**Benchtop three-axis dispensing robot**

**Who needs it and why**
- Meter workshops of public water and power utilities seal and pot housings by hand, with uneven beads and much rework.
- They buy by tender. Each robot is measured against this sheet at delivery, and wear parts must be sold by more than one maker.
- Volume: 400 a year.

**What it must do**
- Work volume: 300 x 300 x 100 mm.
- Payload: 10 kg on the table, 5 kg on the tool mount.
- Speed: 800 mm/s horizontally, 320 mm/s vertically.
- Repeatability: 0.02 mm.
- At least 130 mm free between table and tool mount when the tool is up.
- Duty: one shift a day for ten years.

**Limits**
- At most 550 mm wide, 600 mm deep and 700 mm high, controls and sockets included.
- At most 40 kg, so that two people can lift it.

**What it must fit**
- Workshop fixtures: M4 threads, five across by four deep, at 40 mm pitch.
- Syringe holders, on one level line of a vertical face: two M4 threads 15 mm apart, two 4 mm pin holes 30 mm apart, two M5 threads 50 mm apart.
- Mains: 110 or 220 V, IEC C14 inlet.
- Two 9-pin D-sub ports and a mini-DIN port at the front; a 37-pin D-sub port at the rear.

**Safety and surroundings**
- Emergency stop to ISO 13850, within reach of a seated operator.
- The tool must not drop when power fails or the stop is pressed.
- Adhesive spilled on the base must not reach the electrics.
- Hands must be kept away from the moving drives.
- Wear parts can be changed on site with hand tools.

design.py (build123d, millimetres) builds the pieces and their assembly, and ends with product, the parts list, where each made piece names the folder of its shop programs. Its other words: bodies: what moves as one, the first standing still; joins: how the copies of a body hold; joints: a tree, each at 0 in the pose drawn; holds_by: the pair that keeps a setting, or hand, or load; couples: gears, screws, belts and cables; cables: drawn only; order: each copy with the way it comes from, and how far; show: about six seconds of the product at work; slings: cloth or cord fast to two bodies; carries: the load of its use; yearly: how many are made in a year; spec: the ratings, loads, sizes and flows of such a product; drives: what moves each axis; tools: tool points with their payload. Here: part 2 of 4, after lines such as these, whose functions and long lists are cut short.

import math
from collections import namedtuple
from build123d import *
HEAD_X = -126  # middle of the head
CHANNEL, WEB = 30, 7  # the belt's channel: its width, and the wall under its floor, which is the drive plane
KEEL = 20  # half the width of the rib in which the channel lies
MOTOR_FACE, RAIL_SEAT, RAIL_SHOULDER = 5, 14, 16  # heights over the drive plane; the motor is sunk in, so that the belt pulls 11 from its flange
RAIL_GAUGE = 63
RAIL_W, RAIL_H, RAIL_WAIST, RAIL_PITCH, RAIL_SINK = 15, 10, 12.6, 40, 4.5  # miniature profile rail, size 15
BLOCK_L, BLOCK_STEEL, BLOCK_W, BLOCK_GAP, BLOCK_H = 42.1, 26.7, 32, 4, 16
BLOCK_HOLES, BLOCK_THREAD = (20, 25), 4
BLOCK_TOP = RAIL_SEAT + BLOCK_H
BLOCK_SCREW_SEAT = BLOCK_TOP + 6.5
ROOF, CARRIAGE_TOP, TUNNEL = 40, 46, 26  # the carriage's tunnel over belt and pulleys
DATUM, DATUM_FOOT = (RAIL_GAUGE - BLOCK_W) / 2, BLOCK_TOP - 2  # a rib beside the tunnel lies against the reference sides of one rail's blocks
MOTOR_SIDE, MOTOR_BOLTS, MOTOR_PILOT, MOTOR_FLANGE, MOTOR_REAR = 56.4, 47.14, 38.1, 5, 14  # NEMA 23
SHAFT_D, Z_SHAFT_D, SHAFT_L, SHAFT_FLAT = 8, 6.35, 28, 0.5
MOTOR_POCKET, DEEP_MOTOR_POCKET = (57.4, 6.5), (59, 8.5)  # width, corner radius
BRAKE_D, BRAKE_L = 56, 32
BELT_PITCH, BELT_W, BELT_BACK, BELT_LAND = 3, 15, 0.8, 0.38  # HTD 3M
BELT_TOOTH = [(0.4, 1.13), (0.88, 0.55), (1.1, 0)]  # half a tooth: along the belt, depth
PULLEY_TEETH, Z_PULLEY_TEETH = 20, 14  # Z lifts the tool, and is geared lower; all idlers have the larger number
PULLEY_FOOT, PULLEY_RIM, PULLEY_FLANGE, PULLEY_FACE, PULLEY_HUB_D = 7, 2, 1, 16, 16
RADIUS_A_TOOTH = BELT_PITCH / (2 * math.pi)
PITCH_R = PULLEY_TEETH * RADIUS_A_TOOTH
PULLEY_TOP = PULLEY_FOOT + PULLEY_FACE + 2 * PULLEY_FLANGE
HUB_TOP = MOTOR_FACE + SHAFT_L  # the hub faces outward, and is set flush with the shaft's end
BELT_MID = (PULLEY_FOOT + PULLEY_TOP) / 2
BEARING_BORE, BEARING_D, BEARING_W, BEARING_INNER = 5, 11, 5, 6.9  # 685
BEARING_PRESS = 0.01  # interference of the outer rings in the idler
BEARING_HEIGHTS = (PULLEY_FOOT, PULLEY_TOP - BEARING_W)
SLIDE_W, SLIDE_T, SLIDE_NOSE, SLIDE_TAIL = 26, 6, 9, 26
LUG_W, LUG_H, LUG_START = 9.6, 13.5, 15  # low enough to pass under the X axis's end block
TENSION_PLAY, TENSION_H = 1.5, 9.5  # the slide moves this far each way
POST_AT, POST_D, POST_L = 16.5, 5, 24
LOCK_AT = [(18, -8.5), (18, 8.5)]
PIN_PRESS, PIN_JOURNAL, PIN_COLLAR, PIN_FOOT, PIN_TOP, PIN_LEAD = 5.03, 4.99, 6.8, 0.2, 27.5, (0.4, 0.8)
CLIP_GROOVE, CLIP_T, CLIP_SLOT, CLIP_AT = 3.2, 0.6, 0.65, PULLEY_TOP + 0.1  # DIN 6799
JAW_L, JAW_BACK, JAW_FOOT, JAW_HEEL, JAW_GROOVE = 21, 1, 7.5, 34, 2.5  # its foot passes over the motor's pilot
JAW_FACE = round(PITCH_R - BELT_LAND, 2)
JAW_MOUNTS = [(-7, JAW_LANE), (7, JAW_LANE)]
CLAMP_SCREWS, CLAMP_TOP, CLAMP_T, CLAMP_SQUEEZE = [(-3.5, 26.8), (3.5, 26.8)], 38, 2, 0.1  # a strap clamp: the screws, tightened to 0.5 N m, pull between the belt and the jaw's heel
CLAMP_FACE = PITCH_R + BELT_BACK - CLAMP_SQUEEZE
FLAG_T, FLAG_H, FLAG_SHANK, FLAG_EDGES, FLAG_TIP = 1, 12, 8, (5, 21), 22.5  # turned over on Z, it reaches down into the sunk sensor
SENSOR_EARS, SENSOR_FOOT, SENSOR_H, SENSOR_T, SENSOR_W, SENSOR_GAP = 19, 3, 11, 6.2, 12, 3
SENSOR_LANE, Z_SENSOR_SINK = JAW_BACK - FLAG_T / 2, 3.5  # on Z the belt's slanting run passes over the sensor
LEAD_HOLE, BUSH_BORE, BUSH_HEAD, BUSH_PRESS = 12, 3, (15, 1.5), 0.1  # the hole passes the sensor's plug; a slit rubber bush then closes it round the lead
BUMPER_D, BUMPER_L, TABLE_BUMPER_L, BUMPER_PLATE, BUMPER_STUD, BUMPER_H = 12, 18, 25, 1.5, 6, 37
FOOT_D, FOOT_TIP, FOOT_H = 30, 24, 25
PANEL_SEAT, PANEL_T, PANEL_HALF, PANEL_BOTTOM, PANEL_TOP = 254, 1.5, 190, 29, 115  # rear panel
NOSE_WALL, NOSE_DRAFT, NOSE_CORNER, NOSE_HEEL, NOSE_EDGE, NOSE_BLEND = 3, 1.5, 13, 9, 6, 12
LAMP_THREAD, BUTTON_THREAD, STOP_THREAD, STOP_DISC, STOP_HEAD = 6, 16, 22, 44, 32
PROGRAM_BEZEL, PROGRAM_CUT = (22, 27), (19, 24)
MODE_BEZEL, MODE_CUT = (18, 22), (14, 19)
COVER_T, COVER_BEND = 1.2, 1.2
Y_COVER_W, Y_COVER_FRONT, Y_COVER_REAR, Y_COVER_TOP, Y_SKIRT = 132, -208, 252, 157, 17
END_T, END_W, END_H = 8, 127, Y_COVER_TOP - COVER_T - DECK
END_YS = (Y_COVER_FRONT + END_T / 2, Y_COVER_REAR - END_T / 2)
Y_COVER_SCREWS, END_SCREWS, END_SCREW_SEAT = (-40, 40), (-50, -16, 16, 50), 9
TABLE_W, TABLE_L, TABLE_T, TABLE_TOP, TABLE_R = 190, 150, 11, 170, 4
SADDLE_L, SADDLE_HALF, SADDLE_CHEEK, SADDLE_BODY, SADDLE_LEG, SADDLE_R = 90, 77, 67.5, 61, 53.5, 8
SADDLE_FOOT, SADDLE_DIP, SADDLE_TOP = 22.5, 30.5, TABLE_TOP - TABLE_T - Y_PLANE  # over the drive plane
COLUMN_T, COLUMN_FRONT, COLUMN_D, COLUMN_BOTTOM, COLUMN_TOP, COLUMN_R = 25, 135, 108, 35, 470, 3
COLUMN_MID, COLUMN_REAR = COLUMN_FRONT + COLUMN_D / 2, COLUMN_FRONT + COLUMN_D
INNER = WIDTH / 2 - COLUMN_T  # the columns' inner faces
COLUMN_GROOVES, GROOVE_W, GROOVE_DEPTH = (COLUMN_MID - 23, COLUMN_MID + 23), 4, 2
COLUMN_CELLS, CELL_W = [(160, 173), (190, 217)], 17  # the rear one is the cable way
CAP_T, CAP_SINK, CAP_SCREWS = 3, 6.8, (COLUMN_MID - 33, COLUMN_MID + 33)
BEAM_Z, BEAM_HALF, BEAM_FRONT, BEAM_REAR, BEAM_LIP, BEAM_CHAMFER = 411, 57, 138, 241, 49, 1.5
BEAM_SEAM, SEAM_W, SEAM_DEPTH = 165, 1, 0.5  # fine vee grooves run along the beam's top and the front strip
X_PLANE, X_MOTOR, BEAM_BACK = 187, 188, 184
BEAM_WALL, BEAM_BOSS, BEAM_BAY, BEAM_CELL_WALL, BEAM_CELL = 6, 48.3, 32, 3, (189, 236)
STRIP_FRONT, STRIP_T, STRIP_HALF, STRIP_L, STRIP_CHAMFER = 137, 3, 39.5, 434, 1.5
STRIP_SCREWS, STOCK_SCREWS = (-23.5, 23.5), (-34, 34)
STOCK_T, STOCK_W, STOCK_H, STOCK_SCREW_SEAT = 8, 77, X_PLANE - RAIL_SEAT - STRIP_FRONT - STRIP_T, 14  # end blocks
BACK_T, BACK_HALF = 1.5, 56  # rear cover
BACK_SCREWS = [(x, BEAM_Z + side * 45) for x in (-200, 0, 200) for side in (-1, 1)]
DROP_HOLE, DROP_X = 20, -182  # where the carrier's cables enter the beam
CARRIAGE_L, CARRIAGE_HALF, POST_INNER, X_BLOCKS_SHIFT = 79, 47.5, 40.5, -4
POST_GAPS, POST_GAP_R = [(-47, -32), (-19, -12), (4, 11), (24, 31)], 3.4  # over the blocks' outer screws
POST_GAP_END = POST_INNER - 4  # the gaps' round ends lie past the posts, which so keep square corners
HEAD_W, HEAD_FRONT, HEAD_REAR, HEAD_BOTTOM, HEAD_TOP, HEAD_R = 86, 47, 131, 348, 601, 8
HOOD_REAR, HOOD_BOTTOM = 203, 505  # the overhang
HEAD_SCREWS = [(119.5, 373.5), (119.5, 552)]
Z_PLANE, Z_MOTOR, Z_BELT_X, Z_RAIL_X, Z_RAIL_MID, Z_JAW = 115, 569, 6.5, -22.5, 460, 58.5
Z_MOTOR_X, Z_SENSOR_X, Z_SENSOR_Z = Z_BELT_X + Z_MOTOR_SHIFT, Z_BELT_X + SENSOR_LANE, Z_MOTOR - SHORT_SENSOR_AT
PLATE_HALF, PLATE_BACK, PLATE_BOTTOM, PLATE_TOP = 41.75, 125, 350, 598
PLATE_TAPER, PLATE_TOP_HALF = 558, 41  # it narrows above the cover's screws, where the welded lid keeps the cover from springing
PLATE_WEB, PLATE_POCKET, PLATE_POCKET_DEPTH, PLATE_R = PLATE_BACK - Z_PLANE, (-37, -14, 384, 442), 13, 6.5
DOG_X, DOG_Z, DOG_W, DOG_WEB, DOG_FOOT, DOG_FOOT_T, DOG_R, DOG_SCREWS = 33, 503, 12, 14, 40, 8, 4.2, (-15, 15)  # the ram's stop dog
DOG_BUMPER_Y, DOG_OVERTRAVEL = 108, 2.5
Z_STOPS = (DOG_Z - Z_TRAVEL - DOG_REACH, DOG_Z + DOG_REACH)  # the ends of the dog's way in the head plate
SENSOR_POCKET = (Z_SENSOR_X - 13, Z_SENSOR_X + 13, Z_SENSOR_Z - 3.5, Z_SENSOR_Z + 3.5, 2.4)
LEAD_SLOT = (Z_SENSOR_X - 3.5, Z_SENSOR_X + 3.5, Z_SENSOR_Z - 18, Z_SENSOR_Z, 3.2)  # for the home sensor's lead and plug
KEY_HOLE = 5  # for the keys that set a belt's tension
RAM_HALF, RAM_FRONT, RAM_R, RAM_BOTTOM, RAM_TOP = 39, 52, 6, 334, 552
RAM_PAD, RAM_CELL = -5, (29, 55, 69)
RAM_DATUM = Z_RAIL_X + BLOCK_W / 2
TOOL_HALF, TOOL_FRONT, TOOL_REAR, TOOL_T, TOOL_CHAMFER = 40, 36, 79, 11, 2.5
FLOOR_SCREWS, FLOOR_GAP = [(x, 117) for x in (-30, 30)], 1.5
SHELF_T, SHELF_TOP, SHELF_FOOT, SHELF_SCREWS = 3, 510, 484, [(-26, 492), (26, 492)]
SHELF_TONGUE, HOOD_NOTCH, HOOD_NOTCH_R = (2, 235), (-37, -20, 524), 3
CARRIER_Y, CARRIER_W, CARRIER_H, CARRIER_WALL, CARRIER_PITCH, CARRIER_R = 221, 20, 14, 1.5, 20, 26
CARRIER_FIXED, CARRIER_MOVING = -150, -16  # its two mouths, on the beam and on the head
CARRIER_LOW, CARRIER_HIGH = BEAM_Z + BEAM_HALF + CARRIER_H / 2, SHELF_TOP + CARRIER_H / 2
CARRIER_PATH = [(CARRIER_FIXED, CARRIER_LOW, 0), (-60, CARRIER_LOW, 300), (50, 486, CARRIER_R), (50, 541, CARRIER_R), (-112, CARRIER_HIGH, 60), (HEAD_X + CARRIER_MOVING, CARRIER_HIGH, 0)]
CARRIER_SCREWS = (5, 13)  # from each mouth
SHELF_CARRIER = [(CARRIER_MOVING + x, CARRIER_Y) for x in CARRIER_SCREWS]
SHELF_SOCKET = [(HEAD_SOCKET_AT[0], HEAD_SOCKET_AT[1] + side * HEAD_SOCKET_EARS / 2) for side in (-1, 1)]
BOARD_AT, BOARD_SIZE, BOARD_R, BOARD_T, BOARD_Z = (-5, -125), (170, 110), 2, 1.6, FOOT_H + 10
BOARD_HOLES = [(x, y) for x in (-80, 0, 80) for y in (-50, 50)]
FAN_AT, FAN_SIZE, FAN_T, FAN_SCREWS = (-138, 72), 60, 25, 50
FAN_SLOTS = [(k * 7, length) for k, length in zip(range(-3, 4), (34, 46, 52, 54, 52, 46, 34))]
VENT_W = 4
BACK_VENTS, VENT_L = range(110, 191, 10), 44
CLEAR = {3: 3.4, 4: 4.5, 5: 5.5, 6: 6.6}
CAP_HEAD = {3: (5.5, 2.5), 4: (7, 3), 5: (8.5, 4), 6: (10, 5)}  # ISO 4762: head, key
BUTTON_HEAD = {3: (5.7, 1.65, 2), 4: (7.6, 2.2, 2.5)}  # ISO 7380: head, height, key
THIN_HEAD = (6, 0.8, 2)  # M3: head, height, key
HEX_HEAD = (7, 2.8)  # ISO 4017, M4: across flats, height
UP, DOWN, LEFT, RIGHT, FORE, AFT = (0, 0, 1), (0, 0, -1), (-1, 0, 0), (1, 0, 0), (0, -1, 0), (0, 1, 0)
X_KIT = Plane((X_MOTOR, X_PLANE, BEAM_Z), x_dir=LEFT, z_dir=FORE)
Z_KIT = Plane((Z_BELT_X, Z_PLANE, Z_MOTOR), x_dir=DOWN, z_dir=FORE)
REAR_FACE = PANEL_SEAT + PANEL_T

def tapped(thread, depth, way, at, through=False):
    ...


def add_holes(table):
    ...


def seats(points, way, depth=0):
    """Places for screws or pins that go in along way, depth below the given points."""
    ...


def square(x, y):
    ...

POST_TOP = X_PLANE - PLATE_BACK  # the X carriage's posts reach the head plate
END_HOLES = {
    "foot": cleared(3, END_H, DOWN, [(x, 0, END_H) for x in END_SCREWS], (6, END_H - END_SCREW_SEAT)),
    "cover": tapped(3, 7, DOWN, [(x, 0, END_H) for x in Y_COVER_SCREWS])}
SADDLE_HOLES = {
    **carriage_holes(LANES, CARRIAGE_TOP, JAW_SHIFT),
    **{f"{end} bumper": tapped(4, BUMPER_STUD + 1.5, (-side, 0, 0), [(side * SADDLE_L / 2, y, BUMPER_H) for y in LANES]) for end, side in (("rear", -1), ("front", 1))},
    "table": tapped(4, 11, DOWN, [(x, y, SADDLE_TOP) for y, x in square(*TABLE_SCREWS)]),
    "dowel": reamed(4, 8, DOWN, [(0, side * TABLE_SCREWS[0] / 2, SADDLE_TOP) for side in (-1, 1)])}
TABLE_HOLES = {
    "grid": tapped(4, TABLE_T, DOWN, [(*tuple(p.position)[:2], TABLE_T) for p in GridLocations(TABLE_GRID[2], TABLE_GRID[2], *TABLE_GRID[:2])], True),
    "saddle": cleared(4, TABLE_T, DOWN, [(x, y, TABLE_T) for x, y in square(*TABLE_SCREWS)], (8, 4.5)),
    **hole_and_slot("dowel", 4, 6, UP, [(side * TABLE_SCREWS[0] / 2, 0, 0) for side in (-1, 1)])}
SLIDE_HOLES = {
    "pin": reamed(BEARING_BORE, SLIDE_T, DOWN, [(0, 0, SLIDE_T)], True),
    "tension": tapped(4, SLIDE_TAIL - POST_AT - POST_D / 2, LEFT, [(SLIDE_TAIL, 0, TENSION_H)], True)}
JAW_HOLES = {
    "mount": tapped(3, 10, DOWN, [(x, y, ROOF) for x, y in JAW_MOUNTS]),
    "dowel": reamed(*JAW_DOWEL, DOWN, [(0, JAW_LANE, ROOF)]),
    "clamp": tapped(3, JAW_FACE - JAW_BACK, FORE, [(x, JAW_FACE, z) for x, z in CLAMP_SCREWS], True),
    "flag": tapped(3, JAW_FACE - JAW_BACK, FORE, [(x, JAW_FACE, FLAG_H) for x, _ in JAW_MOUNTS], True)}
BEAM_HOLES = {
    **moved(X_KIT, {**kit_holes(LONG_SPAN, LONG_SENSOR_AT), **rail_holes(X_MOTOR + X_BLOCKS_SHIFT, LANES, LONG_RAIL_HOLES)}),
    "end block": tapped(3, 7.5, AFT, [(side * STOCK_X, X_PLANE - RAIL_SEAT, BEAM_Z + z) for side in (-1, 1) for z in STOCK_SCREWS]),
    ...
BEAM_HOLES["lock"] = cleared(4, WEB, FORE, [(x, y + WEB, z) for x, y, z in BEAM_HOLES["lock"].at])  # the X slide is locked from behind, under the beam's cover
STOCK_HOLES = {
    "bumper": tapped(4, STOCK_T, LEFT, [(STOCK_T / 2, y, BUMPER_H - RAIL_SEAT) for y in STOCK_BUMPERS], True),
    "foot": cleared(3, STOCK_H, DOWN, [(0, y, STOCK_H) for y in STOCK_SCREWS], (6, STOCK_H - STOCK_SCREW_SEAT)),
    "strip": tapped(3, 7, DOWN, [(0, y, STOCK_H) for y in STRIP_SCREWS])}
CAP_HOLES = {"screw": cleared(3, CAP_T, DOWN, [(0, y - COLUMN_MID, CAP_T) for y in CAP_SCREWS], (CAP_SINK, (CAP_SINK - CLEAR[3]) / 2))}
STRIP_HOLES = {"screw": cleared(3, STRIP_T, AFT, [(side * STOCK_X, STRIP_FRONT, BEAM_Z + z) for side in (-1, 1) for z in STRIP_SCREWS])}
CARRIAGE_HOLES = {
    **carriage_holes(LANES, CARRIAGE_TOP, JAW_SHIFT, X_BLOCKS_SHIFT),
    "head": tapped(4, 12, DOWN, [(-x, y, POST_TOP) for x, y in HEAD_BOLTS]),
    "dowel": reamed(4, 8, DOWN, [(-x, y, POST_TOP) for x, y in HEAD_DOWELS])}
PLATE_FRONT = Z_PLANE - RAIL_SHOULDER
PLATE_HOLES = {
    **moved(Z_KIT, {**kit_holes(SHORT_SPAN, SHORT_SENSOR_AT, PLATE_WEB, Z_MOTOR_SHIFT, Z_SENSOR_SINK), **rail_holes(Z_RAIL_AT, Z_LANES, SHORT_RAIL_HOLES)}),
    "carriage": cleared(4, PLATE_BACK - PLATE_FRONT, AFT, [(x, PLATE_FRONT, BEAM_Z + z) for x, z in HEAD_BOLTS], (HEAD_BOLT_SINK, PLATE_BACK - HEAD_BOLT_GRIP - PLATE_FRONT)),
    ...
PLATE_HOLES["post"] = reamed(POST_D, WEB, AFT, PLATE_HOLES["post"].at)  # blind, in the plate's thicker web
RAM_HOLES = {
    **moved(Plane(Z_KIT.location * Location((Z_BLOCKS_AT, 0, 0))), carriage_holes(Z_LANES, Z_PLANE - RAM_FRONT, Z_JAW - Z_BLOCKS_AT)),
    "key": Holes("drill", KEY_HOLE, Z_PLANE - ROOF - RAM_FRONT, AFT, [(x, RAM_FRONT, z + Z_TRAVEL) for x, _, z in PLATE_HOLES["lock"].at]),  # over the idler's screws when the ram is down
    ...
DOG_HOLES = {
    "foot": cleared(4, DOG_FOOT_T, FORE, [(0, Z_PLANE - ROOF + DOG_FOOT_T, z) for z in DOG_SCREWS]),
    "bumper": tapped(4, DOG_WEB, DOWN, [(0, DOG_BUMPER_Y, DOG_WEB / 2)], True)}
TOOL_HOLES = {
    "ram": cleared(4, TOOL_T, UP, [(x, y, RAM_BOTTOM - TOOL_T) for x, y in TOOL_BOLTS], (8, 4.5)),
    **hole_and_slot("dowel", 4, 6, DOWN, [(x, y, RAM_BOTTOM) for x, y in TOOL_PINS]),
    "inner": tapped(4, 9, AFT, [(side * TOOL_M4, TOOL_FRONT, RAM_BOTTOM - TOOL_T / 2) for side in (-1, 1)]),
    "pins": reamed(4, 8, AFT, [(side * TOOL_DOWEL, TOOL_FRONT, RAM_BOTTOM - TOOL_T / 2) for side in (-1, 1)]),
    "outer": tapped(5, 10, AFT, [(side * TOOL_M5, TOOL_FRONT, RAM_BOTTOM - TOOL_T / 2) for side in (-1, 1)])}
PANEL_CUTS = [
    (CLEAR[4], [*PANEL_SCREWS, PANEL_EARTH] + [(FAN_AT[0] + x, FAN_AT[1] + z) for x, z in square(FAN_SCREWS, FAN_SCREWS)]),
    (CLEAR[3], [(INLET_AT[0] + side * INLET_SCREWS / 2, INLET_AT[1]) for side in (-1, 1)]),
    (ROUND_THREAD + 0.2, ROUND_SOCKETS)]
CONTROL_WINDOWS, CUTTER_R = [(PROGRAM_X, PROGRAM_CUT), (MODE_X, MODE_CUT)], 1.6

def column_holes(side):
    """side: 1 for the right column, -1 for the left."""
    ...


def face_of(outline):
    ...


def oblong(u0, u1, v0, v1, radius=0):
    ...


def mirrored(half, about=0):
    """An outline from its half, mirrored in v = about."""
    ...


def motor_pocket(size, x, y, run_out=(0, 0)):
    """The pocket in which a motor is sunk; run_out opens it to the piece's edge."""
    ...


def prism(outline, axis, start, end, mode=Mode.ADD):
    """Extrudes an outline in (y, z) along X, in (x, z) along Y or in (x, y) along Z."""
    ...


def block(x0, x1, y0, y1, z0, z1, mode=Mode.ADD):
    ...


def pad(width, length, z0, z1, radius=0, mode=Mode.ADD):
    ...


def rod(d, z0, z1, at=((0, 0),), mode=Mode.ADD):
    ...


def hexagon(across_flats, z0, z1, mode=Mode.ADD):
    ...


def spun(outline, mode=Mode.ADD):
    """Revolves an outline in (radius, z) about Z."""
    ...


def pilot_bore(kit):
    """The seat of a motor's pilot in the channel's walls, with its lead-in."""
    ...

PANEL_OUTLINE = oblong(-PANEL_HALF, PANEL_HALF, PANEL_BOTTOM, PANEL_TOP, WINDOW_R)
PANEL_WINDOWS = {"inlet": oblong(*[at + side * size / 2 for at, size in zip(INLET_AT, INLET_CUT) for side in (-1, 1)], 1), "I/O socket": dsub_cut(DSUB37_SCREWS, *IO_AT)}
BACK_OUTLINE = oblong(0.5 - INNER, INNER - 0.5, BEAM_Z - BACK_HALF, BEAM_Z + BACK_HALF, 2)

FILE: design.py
def make_rear_panel():
    with BuildPart() as panel:
        with BuildSketch(Plane.XZ.offset(-REAR_FACE)):
            add(face_of(PANEL_OUTLINE))
            for d, centres in PANEL_CUTS:
                with Locations(*centres):
                    Circle(d / 2, mode=Mode.SUBTRACT)
            add([face_of(window) for window in PANEL_WINDOWS.values()], mode=Mode.SUBTRACT)
            for x, length in FAN_SLOTS:
                with Locations((FAN_AT[0] + x, FAN_AT[1])):
                    SlotOverall(length, VENT_W, rotation=90, mode=Mode.SUBTRACT)
        extrude(amount=PANEL_T)
    return panel.part


def make_motion_board():
    with BuildPart() as board:
        with BuildSketch():
            RectangleRounded(*BOARD_SIZE, BOARD_R)
            with Locations(*BOARD_HOLES):
                Circle(1.6, mode=Mode.SUBTRACT)
        extrude(amount=BOARD_T)
    return board.part


# ================================================================ drive kit
LOCK_SLOTS = [oblong(x - CLEAR[4] / 2 - TENSION_PLAY, x + CLEAR[4] / 2 + TENSION_PLAY, y - CLEAR[4] / 2, y + CLEAR[4] / 2, 2.2) for x, y in LOCK_AT]
POST_SLOT = oblong(POST_AT - 2.6 - TENSION_PLAY, POST_AT + 2.6 + TENSION_PLAY, -2.6, 2.6, 2.5)
SLIDE_OUTLINE = [(-SLIDE_NOSE, -SLIDE_W / 2, 6), (SLIDE_TAIL, -SLIDE_W / 2, 1), (SLIDE_TAIL, SLIDE_W / 2, 1), (-SLIDE_NOSE, SLIDE_W / 2, 6)]
LUG_OUTLINE = oblong(LUG_START, SLIDE_TAIL, -LUG_W / 2, LUG_W / 2)
JAW_TEETH = [(k + 0.5) * BELT_PITCH - JAW_L / 2 for k in range(JAW_L // BELT_PITCH)]
JAW_SEAT = (JAW_FOOT, BELT_MID + BELT_W / 2 + 0.2)  # the grooves' straight part
CLAMP_OUTLINE = oblong(-JAW_L / 2, JAW_L / 2, JAW_FOOT, CLAMP_TOP, 1)
FLAG_OUTLINE = [(-JAW_L / 2, FLAG_H - FLAG_SHANK / 2, 0.5), (JAW_L / 2, FLAG_H - FLAG_SHANK / 2, 0.5), (JAW_L / 2, FLAG_EDGES[0], 0.5), (FLAG_TIP, FLAG_EDGES[0], 0.5),
                (FLAG_TIP, FLAG_EDGES[1], 0.5), (JAW_L / 2, FLAG_EDGES[1], 0.5), (JAW_L / 2, FLAG_H + FLAG_SHANK / 2, 0.5), (-JAW_L / 2, FLAG_H + FLAG_SHANK / 2, 0.5)]
PIN_PROFILE = [(0, PIN_FOOT), (PIN_PRESS / 2 - PIN_LEAD[0], PIN_FOOT), (PIN_PRESS / 2, PIN_FOOT + PIN_LEAD[1]), (PIN_PRESS / 2, SLIDE_T), (PIN_COLLAR / 2, SLIDE_T), (PIN_COLLAR / 2, PULLEY_FOOT),
               (PIN_JOURNAL / 2, PULLEY_FOOT), (PIN_JOURNAL / 2, CLIP_AT), (CLIP_GROOVE / 2, CLIP_AT), (CLIP_GROOVE / 2, CLIP_AT + CLIP_SLOT), (PIN_JOURNAL / 2, CLIP_AT + CLIP_SLOT),
               (PIN_JOURNAL / 2, PIN_TOP - PIN_LEAD[0]), (PIN_JOURNAL / 2 - PIN_LEAD[0], PIN_TOP), (0, PIN_TOP)]


def make_idler_slide():
    """A screw in the lug pushes on the fixed post and so tightens the belt; two screws in the slots then lock it."""
    with BuildPart() as slide:
        prism(SLIDE_OUTLINE, "Z", 0, SLIDE_T)
        prism(LUG_OUTLINE, "Z", SLIDE_T, LUG_H)
        for slot in LOCK_SLOTS + [POST_SLOT]:
            prism(slot, "Z", 0, LUG_H, Mode.SUBTRACT)
        add_holes(SLIDE_HOLES)
    return slide.part


def make_idler_pin():
    with BuildPart() as pin:
        spun(PIN_PROFILE)
    return pin.part


def make_belt_jaw():
    with BuildPart() as groove:
        with BuildSketch(Plane.YZ):
            with Locations((0, sum(JAW_SEAT) / 2)):
                SlotCenterToCenter(JAW_SEAT[1] - JAW_SEAT[0], JAW_GROOVE, rotation=90)
            split(bisect_by=Plane.YZ)
        revolve(axis=Axis.Z)
    with BuildPart() as jaw:
        block(-JAW_L / 2, JAW_L / 2, JAW_BACK, JAW_FACE, JAW_FOOT, ROOF)
        block(-JAW_L / 2, JAW_L / 2, JAW_FACE, CLAMP_FACE, JAW_HEEL, ROOF)
        with Locations(*[(x, JAW_FACE) for x in JAW_TEETH]):  # for seven HTD 3M teeth
            add(groove.part, mode=Mode.SUBTRACT)
        add_holes(JAW_HOLES)
    return jaw.part


def make_clamp_plate():
    with BuildPart() as plate:
        with BuildSketch(Plane.XZ.offset(-CLAMP_FACE - CLAMP_T)):
            add(face_of(CLAMP_OUTLINE))
            with Locations(*CLAMP_SCREWS):
                Circle(CLEAR[3] / 2, mode=Mode.SUBTRACT)
        extrude(amount=CLAMP_T)
    return plate.part


def make_home_flag():
    with BuildPart() as flag:
        with BuildSketch(Plane.XZ.offset(-JAW_BACK)):
            add(face_of(FLAG_OUTLINE))
            with Locations(*[(x, FLAG_H) for x, _ in JAW_MOUNTS]):
                Circle(CLEAR[3] / 2, mode=Mode.SUBTRACT)
        extrude(amount=FLAG_T)
    return flag.part


# ================================================================ table axis
def make_end_plate():
    with BuildPart() as plate:
        pad(END_W, END_T, 0, END_H)
        add_holes(END_HOLES)
    return plate.part


def datum_rib(length):
    block(-length / 2, length / 2, -DATUM, -TUNNEL / 2, DATUM_FOOT, BLOCK_TOP)


def make_saddle():
    """It rides on four blocks, dips under the cover's skirts and rises outside them."""
    half = [(ROOF, TUNNEL / 2), (BLOCK_TOP, TUNNEL / 2), (BLOCK_TOP, SADDLE_LEG), (SADDLE_FOOT, SADDLE_LEG), (SADDLE_FOOT, SADDLE_HALF, SADDLE_R), (SADDLE_TOP, SADDLE_HALF),
            (SADDLE_TOP, SADDLE_CHEEK), (SADDLE_DIP, SADDLE_CHEEK), (SADDLE_DIP, SADDLE_BODY), (CARRIAGE_TOP, SADDLE_BODY)]
    with BuildPart() as saddle:
        prism([(y, z, *rest) for z, y, *rest in mirrored(half)], "X", -SADDLE_L / 2, SADDLE_L / 2)
        datum_rib(SADDLE_L)
        add_holes(SADDLE_HOLES)
    return saddle.part


def make_table_cover():
    half, inner, bottom = Y_COVER_W / 2, Y_COVER_W / 2 - COVER_T, Y_COVER_TOP - Y_SKIRT
    section = mirrored([(Y_COVER_TOP, half, COVER_BEND + COVER_T), (bottom, half), (bottom, inner), (Y_COVER_TOP - COVER_T, inner, COVER_BEND)])
    with BuildPart() as cover:
        prism([(x, z, *rest) for z, x, *rest in section], "Y", Y_COVER_FRONT, Y_COVER_REAR)
        rod(CLEAR[3], bottom, Y_COVER_TOP, [(x, y) for x in Y_COVER_SCREWS for y in END_YS], Mode.SUBTRACT)
    return cover.part


def make_table():
    with BuildPart() as table:
        pad(TABLE_W, TABLE_L, 0, TABLE_T, TABLE_R)
        add_holes(TABLE_HOLES)
    return table.part


# ================================================================ bridge
COLUMN_OUTLINE = [(0, COLUMN_FRONT, 1), (COLUMN_T, COLUMN_FRONT, COLUMN_R), (COLUMN_T, COLUMN_REAR, COLUMN_R), (0, COLUMN_REAR, 1)]
CAP_OUTLINE = [(x - COLUMN_T / 2, y - COLUMN_MID, radius) for x, y, radius in COLUMN_OUTLINE]


def column_section(side):
    """The extrusion's outline and its two cells, in (x, y)."""
    grooves = [corner for y in reversed(COLUMN_GROOVES) for corner in ((0, y + GROOVE_W / 2), (GROOVE_DEPTH, y + GROOVE_W / 2 - 0.5), (GROOVE_DEPTH, y - GROOVE_W / 2 + 0.5), (0, y - GROOVE_W / 2))]
    cells = [oblong((COLUMN_T - CELL_W) / 2, (COLUMN_T + CELL_W) / 2, front, rear, 2) for front, rear in COLUMN_CELLS]
    return [[(side * (INNER + x), *rest) for x, *rest in outline] for outline in [COLUMN_OUTLINE + grooves] + cells]


def column(side):
    outline, *cells = column_section(side)
    with BuildPart() as post:
        prism(outline, "Z", COLUMN_BOTTOM, COLUMN_TOP)
        for cell in cells:
            prism(cell, "Z", COLUMN_BOTTOM, COLUMN_TOP, Mode.SUBTRACT)
        add_holes(column_holes(side))
    return post.part


def make_left_column():
    return column(-1)


def make_right_column():
    return column(1)


def make_column_cap():
    with BuildPart() as cap:
        prism(CAP_OUTLINE, "Z", 0, CAP_T)
        with Locations(*CAP_HOLES["screw"].at):
            CounterSinkHole(CLEAR[3] / 2, CAP_SINK / 2, counter_sink_angle=90)
    return cap.part


def beam_section(stock=0):
    """The extrusion's outline and its two closed cells, in (y, z)."""
    seat, shoulder, edge, roof = X_PLANE - RAIL_SEAT - stock, X_PLANE - RAIL_SHOULDER, (RAIL_GAUGE + RAIL_W) / 2 - stock, BEAM_HALF - BEAM_WALL
    half = [(X_PLANE, CHANNEL / 2), (seat, CHANNEL / 2), (seat, edge), (shoulder, edge), (shoulder, roof, 1), (BEAM_FRONT + 14, roof, 2), (BEAM_FRONT + 12, BEAM_BOSS, 2), (BEAM_FRONT + 4, BEAM_BOSS),
            (BEAM_FRONT + 3, BEAM_LIP), (BEAM_FRONT, BEAM_LIP), (BEAM_FRONT, BEAM_HALF - BEAM_CHAMFER), (BEAM_FRONT + BEAM_CHAMFER, BEAM_HALF),
            (BEAM_SEAM - SEAM_W / 2, BEAM_HALF), (BEAM_SEAM, BEAM_HALF - SEAM_DEPTH), (BEAM_SEAM + SEAM_W / 2, BEAM_HALF),
            (BEAM_REAR, BEAM_HALF, 1), (BEAM_REAR, BEAM_BAY, 1), (BEAM_BACK, BEAM_BAY, 1), (BEAM_BACK, KEEL, 1), (X_PLANE + WEB, KEEL, 2)]
    cells = [oblong(*BEAM_CELL, BEAM_Z + side * (BEAM_BAY + BEAM_CELL_WALL), BEAM_Z + side * (BEAM_HALF - BEAM_CELL_WALL), 2) for side in (-1, 1)]
    return [mirrored(half, BEAM_Z)] + cells


X_MOTOR_POCKET = motor_pocket(DEEP_MOTOR_POCKET, X_MOTOR, BEAM_Z, (10, 0))


def make_beam():
    outline, *cells = beam_section()
    with BuildPart() as beam:
        prism(outline, "X", -INNER, INNER)
        for cell in cells:
            prism(cell, "X", -INNER, INNER, Mode.SUBTRACT)
        prism(X_MOTOR_POCKET, "Y", X_PLANE - MOTOR_FACE, X_PLANE + WEB, Mode.SUBTRACT)
        pilot_bore(X_KIT)
        add_holes(BEAM_HOLES)
    return beam.part


def make_end_block():
    with BuildPart() as stock:
        pad(STOCK_T, STOCK_W, 0, STOCK_H)
        add_holes(STOCK_HOLES)
    return stock.part


STRIP_SECTION = mirrored([(STRIP_FRONT, STRIP_SCREWS[1] - SEAM_W / 2), (STRIP_FRONT + SEAM_DEPTH, STRIP_SCREWS[1]), (STRIP_FRONT, STRIP_SCREWS[1] + SEAM_W / 2),
                          (STRIP_FRONT, STRIP_HALF - STRIP_CHAMFER), (STRIP_FRONT + STRIP_CHAMFER, STRIP_HALF), (STRIP_FRONT + STRIP_T, STRIP_HALF)], BEAM_Z)


def make_front_strip():
    with BuildPart() as strip:
        prism(STRIP_SECTION, "X", -STRIP_L / 2, STRIP_L / 2)
        add_holes(STRIP_HOLES)
    return strip.part


def make_beam_cover():
    with BuildPart() as cover:
        with BuildSketch(Plane.XZ.offset(-BEAM_REAR - BACK_T)):
            add(face_of(BACK_OUTLINE))
            with Locations(*BACK_SCREWS):
                Circle(CLEAR[3] / 2, mode=Mode.SUBTRACT)
            with Locations(*[(x, BEAM_Z) for x in BACK_VENTS]):  # vents behind the motor
                SlotOverall(VENT_L, VENT_W, rotation=90, mode=Mode.SUBTRACT)
        extrude(amount=BACK_T)
    return cover.part


CARRIAGE_NOTCHES = [oblong(x0, x1, side * POST_GAP_END, side * (CARRIAGE_HALF + 8), POST_GAP_R) for x0, x1 in POST_GAPS for side in (-1, 1)]


def make_carriage():
    """It rides on four blocks behind the front strip; four posts reach through each slot to the head."""
    half = [(ROOF, TUNNEL / 2), (BLOCK_TOP, TUNNEL / 2), (BLOCK_TOP, CARRIAGE_HALF), (POST_TOP, CARRIAGE_HALF), (POST_TOP, POST_INNER), (CARRIAGE_TOP, POST_INNER)]
    with BuildPart() as carriage:
        prism([(y, z) for z, y in mirrored(half)], "X", -CARRIAGE_L / 2, CARRIAGE_L / 2)
        datum_rib(CARRIAGE_L)
        for notch in CARRIAGE_NOTCHES:
            prism(notch, "Z", BLOCK_SCREW_SEAT, POST_TOP, Mode.SUBTRACT)
        add_holes(CARRIAGE_HOLES)
    return carriage.part


# ================================================================ head
PLATE_EDGE = Z_RAIL_X - RAIL_W / 2  # the rail's shoulder
PLATE_OUTLINE = [(x, z) for z, x in mirrored([(PLATE_BOTTOM, PLATE_HALF), (PLATE_TAPER, PLATE_HALF), (PLATE_TOP, PLATE_TOP_HALF)])]
PLATE_POCKETS = {  # from behind: outline and floor
    "the motor's pocket": (motor_pocket(MOTOR_POCKET, Z_MOTOR_X, Z_MOTOR, (0, 14)), Z_PLANE - MOTOR_FACE),
    "the pocket behind the rail": (oblong(*PLATE_POCKET, PLATE_R), PLATE_BACK - PLATE_POCKET_DEPTH)}
PLATE_WAYS = {  # from the front, down to the drive plane
    "the belt's channel": oblong(Z_BELT_X - CHANNEL / 2, Z_BELT_X + CHANNEL / 2, PLATE_BOTTOM - 14, Z_MOTOR, PLATE_R),
    "the stop dog's way": oblong(Z_BELT_X, PLATE_HALF + 8, *Z_STOPS, PLATE_R)}


def make_head_plate():
    seat = Z_PLANE - RAIL_SEAT
    section = [(-PLATE_HALF, PLATE_FRONT), (PLATE_EDGE, PLATE_FRONT), (PLATE_EDGE, seat), (PLATE_HALF, seat), (PLATE_HALF, PLATE_BACK), (-PLATE_HALF, PLATE_BACK)]
    with BuildPart() as plate:
        prism(section, "Z", PLATE_BOTTOM, PLATE_TOP)
        prism(PLATE_OUTLINE, "Y", PLATE_FRONT, PLATE_BACK, Mode.INTERSECT)
        for pocket, floor in PLATE_POCKETS.values():
            prism(pocket, "Y", floor, PLATE_BACK, Mode.SUBTRACT)
        for outline in PLATE_WAYS.values():
            prism(outline, "Y", seat, Z_PLANE, Mode.SUBTRACT)
        prism(oblong(*SENSOR_POCKET), "Y", Z_PLANE, Z_PLANE + Z_SENSOR_SINK, Mode.SUBTRACT)
        prism(oblong(*LEAD_SLOT), "Y", Z_PLANE, PLATE_BACK, Mode.SUBTRACT)
        pilot_bore(Z_KIT.shift_origin((Z_MOTOR_X, Z_PLANE, Z_MOTOR)))
        add_holes(PLATE_HOLES)
    return plate.part


def ram_section(stock=0):
    """The extrusion's outline and its cell, in (x, y); stock is left where the blocks and the jaw seat."""
    back, seat, rib = Z_PLANE - ROOF + stock, Z_PLANE - BLOCK_TOP + stock, Z_PLANE - DATUM_FOOT
    outline = [(-RAM_HALF, RAM_FRONT, RAM_R), (RAM_HALF, RAM_FRONT, RAM_R), (RAM_HALF, back), (RAM_PAD, back), (RAM_PAD, rib), (RAM_DATUM - stock, rib), (RAM_DATUM - stock, seat), (-RAM_HALF, seat)]
    return outline, oblong(-RAM_CELL[0], RAM_CELL[0], *RAM_CELL[1:], 2)


def make_ram():
    outline, cell = ram_section()
    with BuildPart() as ram:
        prism(outline, "Z", RAM_BOTTOM, RAM_TOP)
        prism(cell, "Z", RAM_BOTTOM, RAM_TOP, Mode.SUBTRACT)
        add_holes(RAM_HOLES)
    return ram.part


DOG_SOLE, DOG_TIP = Z_PLANE - ROOF, DOG_BUMPER_Y + BUMPER_D / 2

DOG_OUTLINE = mirrored([(DOG_SOLE, DOG_FOOT / 2), (DOG_SOLE + DOG_FOOT_T, DOG_FOOT / 2), (DOG_SOLE + DOG_FOOT_T, DOG_WEB / 2, DOG_R), (DOG_TIP, DOG_WEB / 2)])


def make_stop_dog():
    """It stands on the ram's back, and carries the bumpers that meet the head plate."""
    with BuildPart() as dog:
        prism(DOG_OUTLINE, "X", -DOG_W / 2, DOG_W / 2)
        add_holes(DOG_HOLES)
    return dog.part


TOOL_OUTLINE = [(-TOOL_HALF + TOOL_CHAMFER, TOOL_FRONT), (TOOL_HALF - TOOL_CHAMFER, TOOL_FRONT), (TOOL_HALF, TOOL_FRONT + TOOL_CHAMFER), (TOOL_HALF, TOOL_REAR), (-TOOL_HALF, TOOL_REAR), (-TOOL_HALF, TOOL_FRONT + TOOL_CHAMFER)]


def make_tool_block():
    with BuildPart() as tool:
        prism(TOOL_OUTLINE, "Z", RAM_BOTTOM - TOOL_T, RAM_BOTTOM)
        add_holes(TOOL_HOLES)
    return tool.part


FLOOR_KEY = (Z_BELT_X, Z_PLANE - TENSION_H)  # under the Z belt's tensioner
FLOOR_OUTLINE = [(-PLATE_HALF + 0.5, Z_PLANE - DATUM_FOOT + FLOOR_GAP, 1), (RAM_PAD + FLOOR_GAP, Z_PLANE - DATUM_FOOT + FLOOR_GAP, 1), (RAM_PAD + FLOOR_GAP, Z_PLANE - ROOF + FLOOR_GAP, 1),
                 (PLATE_HALF - 0.5, Z_PLANE - ROOF + FLOOR_GAP, 1), (PLATE_HALF - 0.5, PLATE_BACK, 1), (-PLATE_HALF + 0.5, PLATE_BACK, 1)]


def make_head_floor():
    """It closes the head behind the ram, and keeps fingers from the belt."""
    with BuildPart() as floor:
        prism(FLOOR_OUTLINE, "Z", PLATE_BOTTOM - COVER_T, PLATE_BOTTOM)
        rod(CLEAR[3], PLATE_BOTTOM - COVER_T, PLATE_BOTTOM, FLOOR_SCREWS, Mode.SUBTRACT)
        rod(KEY_HOLE, PLATE_BOTTOM - COVER_T, PLATE_BOTTOM, [FLOOR_KEY], Mode.SUBTRACT)
    return floor.part


def make_head_cover():
    half, inner = HEAD_W / 2, HEAD_W / 2 - COVER_T
    section = mirrored([(HEAD_FRONT, half, HEAD_R), (HOOD_REAR, half), (HOOD_REAR, inner), (HEAD_FRONT + COVER_T, inner, HEAD_R - COVER_T)])
    with BuildPart() as cover:
        prism([(x, y, *rest) for y, x, *rest in section], "Z", HEAD_BOTTOM, HEAD_TOP)
        block(0, half, HEAD_REAR, HOOD_REAR, HEAD_BOTTOM, HOOD_BOTTOM, Mode.SUBTRACT)
        block(-half, 0, HEAD_REAR, HOOD_REAR, HEAD_BOTTOM, HEAD_TOP, Mode.SUBTRACT)  # the overhang's left cheek is bent from the lid
        with Locations(*seats([(0, y, z) for y, z in HEAD_SCREWS], LEFT)):
            Cylinder(CLEAR[3] / 2, HEAD_W, mode=Mode.SUBTRACT)
    return cover.part


LID_GAP = 0.1  # the weld's root gap
LID_HALF, LID_FRONT, LID_R, LID_BOTTOM = HEAD_W / 2 - COVER_T - LID_GAP, HEAD_FRONT + COVER_T + LID_GAP, HEAD_R - COVER_T - LID_GAP, SHELF_TOP + 0.5

LID_CORNER = COVER_BEND + COVER_T
LID_LEFT, LID_HIGH, LID_REAR = LID_CORNER - HEAD_W / 2, HEAD_TOP - LID_CORNER, HOOD_REAR - LID_CORNER - 0.5  # where the bends begin, and where top and cheek widen


def make_head_lid():
    """The overhang's back, with the head's top and the left cheek bent from it."""
    under, before, left = HEAD_TOP - COVER_T, HOOD_REAR - COVER_T, -HEAD_W / 2
    with BuildPart() as lid:
        prism([(LID_REAR, HEAD_TOP), (HOOD_REAR, HEAD_TOP, LID_CORNER), (HOOD_REAR, LID_BOTTOM), (before, LID_BOTTOM), (before, under, COVER_BEND), (LID_REAR, under)], "X", LID_LEFT, LID_HALF)
        prism([(-LID_HALF, LID_FRONT, LID_R), (LID_HALF, LID_FRONT, LID_R), (LID_HALF, LID_REAR), (-LID_HALF, LID_REAR)], "Z", under, HEAD_TOP)
        prism([(left, LID_REAR), (left, HOOD_REAR, LID_CORNER), (0, HOOD_REAR), (0, before), (left + COVER_T, before, COVER_BEND), (left + COVER_T, LID_REAR)], "Z", LID_BOTTOM, LID_HIGH)
        block(left, left + COVER_T, HEAD_REAR + LID_GAP, LID_REAR, HOOD_BOTTOM, HEAD_TOP)
        prism(oblong(*HOOD_NOTCH[:2], HOOD_BOTTOM, HOOD_NOTCH[2], HOOD_NOTCH_R), "Y", HEAD_REAR, HOOD_REAR, Mode.SUBTRACT)  # the cables' way out
    return lid.part


SHELF_FRONT, SHELF_HALF, SHELF_REAR = PLATE_BACK, LID_HALF - 0.7, HOOD_REAR - 2
SHELF_PLAN = [(SHELF_HALF, SHELF_REAR, 2), (SHELF_TONGUE[0], SHELF_REAR, 2), (*SHELF_TONGUE, 2), (-SHELF_HALF, SHELF_TONGUE[1], 2)]


def make_head_shelf():
    """It closes the overhang from below and carries the carrier's moving end."""
    under, behind = SHELF_TOP - SHELF_T, SHELF_FRONT + SHELF_T
    section = [(SHELF_FRONT, SHELF_FOOT), (behind, SHELF_FOOT), (behind, under, SHELF_T), (SHELF_TONGUE[1], under), (SHELF_TONGUE[1], SHELF_TOP), (SHELF_FRONT, SHELF_TOP, 2 * SHELF_T)]
    with BuildPart() as shelf:
        prism(section, "X", -SHELF_HALF, SHELF_HALF)
        prism([(-SHELF_HALF, SHELF_FRONT), (SHELF_HALF, SHELF_FRONT)] + SHELF_PLAN, "Z", SHELF_FOOT, SHELF_TOP, Mode.INTERSECT)
        with Locations(*seats([(x, SHELF_FRONT, z) for x, z in SHELF_SCREWS], AFT)):
            Cylinder(CLEAR[4] / 2, 2 * SHELF_T, mode=Mode.SUBTRACT)
        rod(CLEAR[3], under, SHELF_TOP, SHELF_CARRIER + SHELF_SOCKET, Mode.SUBTRACT)
    return shelf.part


# ================================================================ bought: fasteners
def shank(d, length, top=0):
    return [(d / 2, top), (d / 2, 0.12 * d - length), (0.38 * d, -length), (0, -length)]


def make_cap_screw(d, length):
    head, key = CAP_HEAD[d]
    with BuildPart() as screw:
        spun([(0, d), (0.45 * head, d), (head / 2, 0.9 * d), (head / 2, 0), *shank(d, length)])
        hexagon(key, 0.45 * d, d, Mode.SUBTRACT)
    return screw.part


def make_button_screw(d, length):
    head, height, key = BUTTON_HEAD[d]
    with BuildPart() as screw:
        spun([(0, height), (0.3 * head, height, 0.3 * head), (head / 2, 0.15 * height), (head / 2, 0), *shank(d, length)])
        hexagon(key, 0.35 * height, height, Mode.SUBTRACT)
    return screw.part


def make_thin_head_screw(d=3, length=6):
    head, height, key = THIN_HEAD
    with BuildPart() as screw:
        spun([(0, height), (head / 2, height, 0.3), (head / 2, 0), *shank(d, length)])
        hexagon(key, height - 1.5, height, Mode.SUBTRACT)
    return screw.part


def make_hex_screw(d=4, length=10):
    with BuildPart() as screw:
        spun([(0, 0), *shank(d, length)])
        hexagon(HEX_HEAD[0], 0, HEX_HEAD[1])
    return screw.part


def make_countersunk_screw(d=3, length=8):
    with BuildPart() as screw:
        spun([(0, 0), (1.12 * d, 0), *shank(d, length, -0.62 * d)])
        hexagon(2, -1.3, 0, Mode.SUBTRACT)
    return screw.part


def make_tapping_screw(d=4.2, length=19):
    with BuildPart() as screw:
        spun([(0, 3.5), (2.6, 3.5), (4, 2), (4, 0), (d / 2, 0), (d / 2, 0.8 * d - length), (0.4, -length), (0, -length)])
        for size in ((4, 1), (1, 4)):
            pad(*size, 1.3, 3.5, mode=Mode.SUBTRACT)
    return screw.part


def make_set_screw(d, length):
    with BuildPart() as screw:
        spun([(0, 0), *shank(d, length)])
        hexagon(d / 2, -d / 2, 0, Mode.SUBTRACT)
    return screw.part


def make_dowel(d, length):  # m6, a light drive fit in its reamed hole; drawn at its nominal size
    with BuildPart() as dowel:
        rod(d, 0, length)
        chamfer(dowel.edges().filter_by(GeomType.CIRCLE), 0.1 * d)
    return dowel.part


def make_nut(d, across_flats, height):
    with BuildPart() as nut:
        hexagon(across_flats, 0, height)
        rod(d, 0, height, mode=Mode.SUBTRACT)
    return nut.part


def ring(outer, bore, height):
    with BuildPart() as part:
        rod(outer, 0, height)
        rod(bore, 0, height, mode=Mode.SUBTRACT)
    return part.part


def make_clip():
    with BuildPart() as clip:
        add(ring(7.3, CLIP_GROOVE, CLIP_T))
        block(0, 4, -1.35, 1.35, 0, CLIP_T, Mode.SUBTRACT)
    return clip.part


def make_jack_screw():
    with BuildPart() as screw:
        hexagon(4.8, 0, 5)
        rod(3, -8, 0)
        rod(2.3, 1, 5, mode=Mode.SUBTRACT)
    return screw.part


def make_foot():
    with BuildPart() as foot:
        spun([(0, -2), (FOOT_D / 2 - 2, -2), (FOOT_D / 2 - 2, 0), (FOOT_D / 2, 0), (FOOT_TIP / 2, -FOOT_H, 2), (0, -FOOT_H)])
    return foot.part


def make_foot_stud():
    with BuildPart() as stud:
        rod(FOOT_D - 4, -2, 0)
        rod(6, 0, 18)
    return stud.part


# ================================================================ bought: drives
def rail_section(play=0):
    wide, waist = RAIL_W / 2 + play, RAIL_WAIST / 2 + play
    return [(y, z) for z, y in mirrored([(0, wide), (4.5, wide), (5.8, waist), (6.8, waist), (8, wide), (RAIL_H - 0.5 + play, wide), (RAIL_H + play, wide - 0.5)])]


def make_rail(length, pattern):
    with BuildPart() as rail:
        prism(rail_section(), "X", -length / 2, length / 2)
        with Locations(*[(x, 0, RAIL_H) for x in pattern]):
            CounterBoreHole(1.75, 3, RAIL_SINK)
    return rail.part


BLOCK_THREADS = {"top": tapped(3, BLOCK_THREAD, DOWN, [(x, y, BLOCK_H) for x, y in square(*BLOCK_HOLES)], True)}


def make_guide_block():
    with BuildPart() as guide:
        pad(BLOCK_STEEL, BLOCK_W, BLOCK_GAP, BLOCK_H)
        pad(BLOCK_L, BLOCK_W - 1, BLOCK_GAP, BLOCK_H - 0.6)  # end caps and wipers
        prism(rail_section(0.04), "X", -BLOCK_L, BLOCK_L, Mode.SUBTRACT)
        add_holes(BLOCK_THREADS)
    return guide.part


def motor_length(z0, z1, screw_room=True):
    with BuildPart() as body:
        pad(MOTOR_SIDE, MOTOR_SIDE, z0, z1)
        chamfer(body.edges().filter_by(Axis.Z), 4)
        for x, y in square(MOTOR_BOLTS, MOTOR_BOLTS) * screw_room:
            with Locations(Location((x, y, (z0 + z1) / 2), math.degrees(math.atan2(y, x))) * Location((5.2, 0, 0))):
                with BuildSketch(mode=Mode.PRIVATE) as room:
                    SlotOverall(20, 9.6)
                add(extrude(room.sketch, amount=(z1 - z0) / 2, both=True, mode=Mode.PRIVATE), mode=Mode.SUBTRACT)
    return body.part


def make_motor_caps(length, shaft=SHAFT_D, rear_shaft=False):
    with BuildPart() as caps:
        add(motor_length(-MOTOR_FLANGE, 0, False))
        rod(MOTOR_PILOT, 0, 1.6)
        rod(5.1, -MOTOR_FLANGE, 0, square(MOTOR_BOLTS, MOTOR_BOLTS), Mode.SUBTRACT)
        add(motor_length(-length, MOTOR_REAR - length))
        block(MOTOR_SIDE / 2, MOTOR_SIDE / 2 + 5, -8, 8, 3 - length, 11 - length)  # keyed socket
        rod(shaft + 0.1, -length if rear_shaft else 5 - length, 2, mode=Mode.SUBTRACT)
    return caps.part


def make_motor_stator(length):
    with BuildPart() as stator:
        add(motor_length(MOTOR_REAR - length, -MOTOR_FLANGE))
        rod(36, MOTOR_REAR - length, -MOTOR_FLANGE, mode=Mode.SUBTRACT)
    return stator.part


def make_motor_rotor(length, shaft=SHAFT_D, rear_shaft=False):
    with BuildPart() as rotor:
        rod(shaft, -length - 12 if rear_shaft else 5.2 - length, SHAFT_L)
        chamfer(rotor.edges().group_by(Axis.Z)[-1], 0.5)
        rod(35.4, MOTOR_REAR - length + 0.1, -MOTOR_FLANGE - 0.1)
        for z0, z1 in ((SHAFT_L - 15, SHAFT_L), (-length - 12, -length - 1)):  # flats for the set screw and the brake's hub
            block(shaft / 2 - SHAFT_FLAT, shaft, -shaft, shaft, z0, z1, Mode.SUBTRACT)
    return rotor.part


def make_brake():
    """Friction flange, armature and coil body on the motor's rear face."""
    with BuildPart() as brake:
        spun([(7.5, 0), (BRAKE_D / 2, 0), (BRAKE_D / 2, -BRAKE_L + 1), (BRAKE_D / 2 - 1, -BRAKE_L), (7.5, -BRAKE_L), (7.5, -7.05), (21, -7.05), (21, -1.95), (7.5, -1.95)])
    return brake.part


def make_brake_disc():
    with BuildPart() as disc:
        rod(40, -7, -2)
        rod(14, -12, -7)
        with BuildSketch():
            Circle(Z_SHAFT_D / 2)
            split(bisect_by=Plane.YZ.offset(Z_SHAFT_D / 2 - SHAFT_FLAT), keep=Keep.BOTTOM)
        extrude(amount=-12, mode=Mode.SUBTRACT)
    return disc.part


def toothed_wheel(teeth, phase):
    """Pulley and idler each guide the belt between two flanges."""
    radius = teeth * RADIUS_A_TOOTH
    tip = radius - BELT_LAND - 0.02
    with BuildPart() as wheel:
        with BuildSketch(Plane.XY.offset(PULLEY_FOOT)):
            Circle(tip)
            with PolarLocations(tip, teeth, phase):
                Circle(JAW_GROOVE / 2, mode=Mode.SUBTRACT)
        extrude(amount=PULLEY_TOP - PULLEY_FOOT)
        for z in (PULLEY_FOOT, PULLEY_TOP - PULLEY_FLANGE):
            rod(round(2 * (radius + PULLEY_RIM)), z, z + PULLEY_FLANGE)
    return wheel.part


def pulley_threads(shaft):
    middle = Vector(0, 0, (PULLEY_TOP + HUB_TOP) / 2)
    return {name: tapped(4, (PULLEY_HUB_D - shaft) / 2 + 0.8, way, [tuple(middle - Vector(way) * PULLEY_HUB_D / 2)], True) for name, way in (("flat", LEFT), ("round", FORE))}


def make_pulley(teeth, shaft):
    with BuildPart() as pulley:
        add(toothed_wheel(teeth, 90 + 180 / teeth))
        rod(PULLEY_HUB_D, PULLEY_TOP, HUB_TOP)
        rod(shaft, PULLEY_FOOT, HUB_TOP, mode=Mode.SUBTRACT)
        add_holes(pulley_threads(shaft))
    return pulley.part


def make_idler():
    with BuildPart() as idler:
        add(toothed_wheel(PULLEY_TEETH, 0))
        rod(BEARING_D - 1.5, 0, PULLEY_TOP, mode=Mode.SUBTRACT)
        for z in BEARING_HEIGHTS:
            rod(BEARING_D - BEARING_PRESS, z, z + BEARING_W, mode=Mode.SUBTRACT)
    return idler.part


def make_belt(length, span, teeth):
    """The clamped run lies along x; the other run slants if the motor's pulley is smaller than the idler."""
    small = teeth * RADIUS_A_TOOTH
    wrap = math.pi + 2 * math.atan2(PITCH_R - small, span)  # on the idler
    first, second = span + PITCH_R * wrap, span + small * (2 * math.pi - wrap)  # each run with the wheel that it leads to

    def point(along, inward):
        """The point so far along the pitch line, from the top of the motor's pulley, and so far inside it."""
        x, y, radius, start, along = (span, 0, PITCH_R, 0, along) if along < first else (0, PITCH_R - small, small, wrap, along - first)
        turn, ahead = start + max(along - span, 0) / radius, max(span - along, 0)
        return x + (radius - inward) * math.sin(turn) - ahead * math.cos(turn), y + (radius - inward) * math.cos(turn) + ahead * math.sin(turn)

    tooth = [(-u, depth) for u, depth in reversed(BELT_TOOTH)] + BELT_TOOTH
    with BuildPart() as belt:
        with BuildSketch(Plane.XY.offset(BELT_MID - BELT_W / 2)):
            with BuildLine():
                for start, size in ((0, first), (first, second)):
                    run = Line(point(start, -BELT_BACK), point(start + span, -BELT_BACK))
                    TangentArc(run @ 1, point(start + size, -BELT_BACK), tangent=run % 1)
            make_face()
            Polygon(*[point((k + 0.5) * BELT_PITCH + u, BELT_LAND + depth) for k in range(length // BELT_PITCH) for u, depth in tooth][::-1], align=None, mode=Mode.SUBTRACT)
        extrude(amount=BELT_W)
    return belt.part


def make_home_sensor():
    with BuildPart() as sensor:
        pad(SENSOR_T, SENSOR_EARS + 6, 0, SENSOR_FOOT, 3)
        pad(SENSOR_T, SENSOR_W, SENSOR_FOOT, SENSOR_H)
        pad(SENSOR_T, SENSOR_GAP, SENSOR_FOOT + 0.5, SENSOR_H, mode=Mode.SUBTRACT)
        rod(3.3, 0, SENSOR_FOOT, [(0, side * SENSOR_EARS / 2) for side in (-1, 1)], Mode.SUBTRACT)
    return sensor.part


def make_lead_bush():
    with BuildPart() as bush:
        rod(LEAD_HOLE + BUSH_PRESS, -WEB, -0.5)
        rod(BUSH_HEAD[0], -WEB - BUSH_HEAD[1], -WEB)
        rod(BUSH_BORE, -WEB - BUSH_HEAD[1], 0, mode=Mode.SUBTRACT)
        block(0, BUSH_HEAD[0], -0.05, 0.05, -WEB - BUSH_HEAD[1], 0, Mode.SUBTRACT)  # the slit
    return bush.part


def make_bumper(length):
    with BuildPart() as bumper:
        spun([(0, BUMPER_PLATE), (BUMPER_D / 2, BUMPER_PLATE), (BUMPER_D / 2, length, 1.5), (0, length)])
    return bumper.part


def make_bumper_core():
    with BuildPart() as core:
        spun([(0, BUMPER_PLATE), (BUMPER_D / 2, BUMPER_PLATE), (BUMPER_D / 2, 0), *shank(4, BUMPER_STUD)])
    return core.part


def rounded_path(corners):
    """Lines and arcs through corners (point, radius): the places where they meet, each with its direction and its corner."""
    points = [Vector(p) for p, _ in corners]
    ways = [(b - a).normalized() for a, b in zip(points, points[1:])]
    stations = [(points[0], ways[0], 0)]
    for k in range(1, len(points) - 1):
        reach = corners[k][1] * math.tan(math.radians(ways[k - 1].get_angle(ways[k])) / 2)
        stations += [(points[k] - ways[k - 1] * reach, ways[k - 1], k), (points[k] + ways[k] * reach, ways[k], k)]
    return stations + [(points[-1], ways[-1], len(points) - 1)]


def make_cable_carrier():
    """A chain whose cross bars open, so that the cables are laid in with their plugs on; its links are drawn as one"""
    stations = rounded_path([((x, z, 0), radius) for x, z, radius in CARRIER_PATH])
    with BuildLine() as line:
        for k, ((a, way, _), (b, _, _)) in enumerate(zip(stations, stations[1:])):
            TangentArc(a, b, tangent=way) if k % 2 else Line(a, b)
    path = line.wire()
    side = Plane((0, CARRIER_Y, 0), x_dir=RIGHT, z_dir=FORE)
    links = round(path.length / CARRIER_PITCH)

    def on_path(share):
        along = path.tangent_at(share)
        return side.location * Location(path.position_at(share), math.degrees(math.atan2(along.Y, along.X)))

    with BuildPart() as carrier:
        with BuildSketch(Plane((CARRIER_FIXED, CARRIER_Y, CARRIER_LOW), x_dir=AFT, z_dir=RIGHT)):
            Rectangle(CARRIER_W - 1, CARRIER_H)
            Rectangle(CARRIER_W - 2 * CARRIER_WALL, CARRIER_H - 2 * CARRIER_WALL, mode=Mode.SUBTRACT)
        sweep(path=side * path)
        with Locations(*[on_path(k / links) * Location((0, CARRIER_WALL, 0)) for k in range(1, links)]):  # gaps between the links
            Box(1, CARRIER_H, CARRIER_W + 2, mode=Mode.SUBTRACT)
        with Locations(*[on_path((k + 0.5) / links) * Location((0, 0, sign * (CARRIER_W - 1) / 2)) for k in range(links) for sign in (-1, 1)]):  # hubs on the cheeks
            Cylinder(4, 1)
        with Locations(*[on_path(k / links) * Location((0, CARRIER_H / 2, 0)) for k in range(2, links - 1)]):  # openings between the cross bars
            Box(8, 5, CARRIER_W - 2 * CARRIER_WALL - 2, mode=Mode.SUBTRACT)
        for mouth, z in ((CARRIER_FIXED, CARRIER_LOW), (HEAD_X + CARRIER_MOVING, CARRIER_HIGH)):
            screws = [(mouth + x, CARRIER_Y) for x in CARRIER_SCREWS]
            rod(CLEAR[3], z - CARRIER_H, z, screws, Mode.SUBTRACT)
            rod(6.2, z, z + CARRIER_H, screws, Mode.SUBTRACT)
    return carrier.part


def make_grommet():
    with BuildPart() as grommet:
        outer, under = DROP_HOLE / 2 - 0.05, -BEAM_CELL_WALL - 0.05
        spun([(outer - 1.2, 1.5, 1), (outer + 2, 1.5, 0.8), (outer + 2, 0), (outer, 0), (outer, under), (outer + 0.55, under), (outer - 0.3, -9), (outer - 1.2, -9)])
        for size in ((1, 2 * DROP_HOLE), (2 * DROP_HOLE, 1)):  # slits between the four fingers
            pad(*size, -9, -0.5, mode=Mode.SUBTRACT)
    return grommet.part


# ================================================================ bought: controls and ports (the panel's face is z = 0)
BUTTON_BEZEL, BUTTON_STROKE, BUTTON_BACK, STOP_STROKE, STOP_BACK, PROGRAM_BACK, MODE_BACK, LAMP_BACK = 6, 2.5, 28, 4, 42, 30, 18, 14


def make_lamp():
    with BuildPart() as lamp:
        spun([(0, 4.5), (1.8, 4.5, 1.7), (1.8, 2.5), (3, 2.5), (4, 0), (LAMP_THREAD / 2, 0), (LAMP_THREAD / 2, -LAMP_BACK), (0, -LAMP_BACK)])
    return lamp.part


def button_face(size, z0, z1, mode=Mode.ADD):
    rod(size[0], z0, z1, mode=mode) if len(size) == 1 else pad(*size, z0, z1, 1, mode)


def make_button_body(bezel):
    with BuildPart() as body:
        button_face(bezel, 0, BUTTON_BEZEL)
        button_face([size - 3.4 for size in bezel], 1, BUTTON_BEZEL, Mode.SUBTRACT)
        rod(BUTTON_THREAD, -12, 0)
        rod(BUTTON_THREAD - 1.5, -BUTTON_BACK, -12)
    return body.part


def make_button_cap(bezel):
    with BuildPart() as cap:
        button_face([size - 3.6 for size in bezel], 1 + BUTTON_STROKE, BUTTON_BEZEL + 3)
        fillet(cap.edges().group_by(Axis.Z)[-1], 0.8)
    return cap.part


def snap_case(bezel, cut, back):
    """A bezel, a case, and two spring arms that catch behind the panel."""
    with BuildPart() as case:
        pad(*bezel, 0, 2.5, 1)
        pad(cut[0] - 0.2, cut[1] - 0.2, -back, 0, CUTTER_R)
        for side in (-1, 1):
            edge = side * (cut[1] / 2 - 0.1)
            prism(oblong(edge - side * 2, edge + side, -14, -NOSE_WALL + 0.5), "X", -3.5, 3.5, Mode.SUBTRACT)
            prism([(edge, -14), (edge + side * 0.6, -NOSE_WALL - 0.02), (edge - side * 0.4, -NOSE_WALL - 0.02), (edge - side, -14)], "X", -3, 3)
    return case.part


def make_program_switch():  # its keys and wheels are drawn fixed
    with BuildPart() as switch:
        add(snap_case(PROGRAM_BEZEL, PROGRAM_CUT, PROGRAM_BACK))
        for x in (-4, 4):  # two digits, each with a window and two keys
            block(x - 2.2, x + 2.2, -3, 3, 1.5, 2.5, Mode.SUBTRACT)
            for y in (-8.5, 8.5):
                block(x - 2.5, x + 2.5, y - 1.5, y + 1.5, 2.5, 4.5)
    return switch.part


def make_mode_switch():
    with BuildPart() as switch:
        add(snap_case(MODE_BEZEL, MODE_CUT, MODE_BACK))
        pad(11.4, 14.6, -2.4, 2.5, mode=Mode.SUBTRACT)
    return switch.part
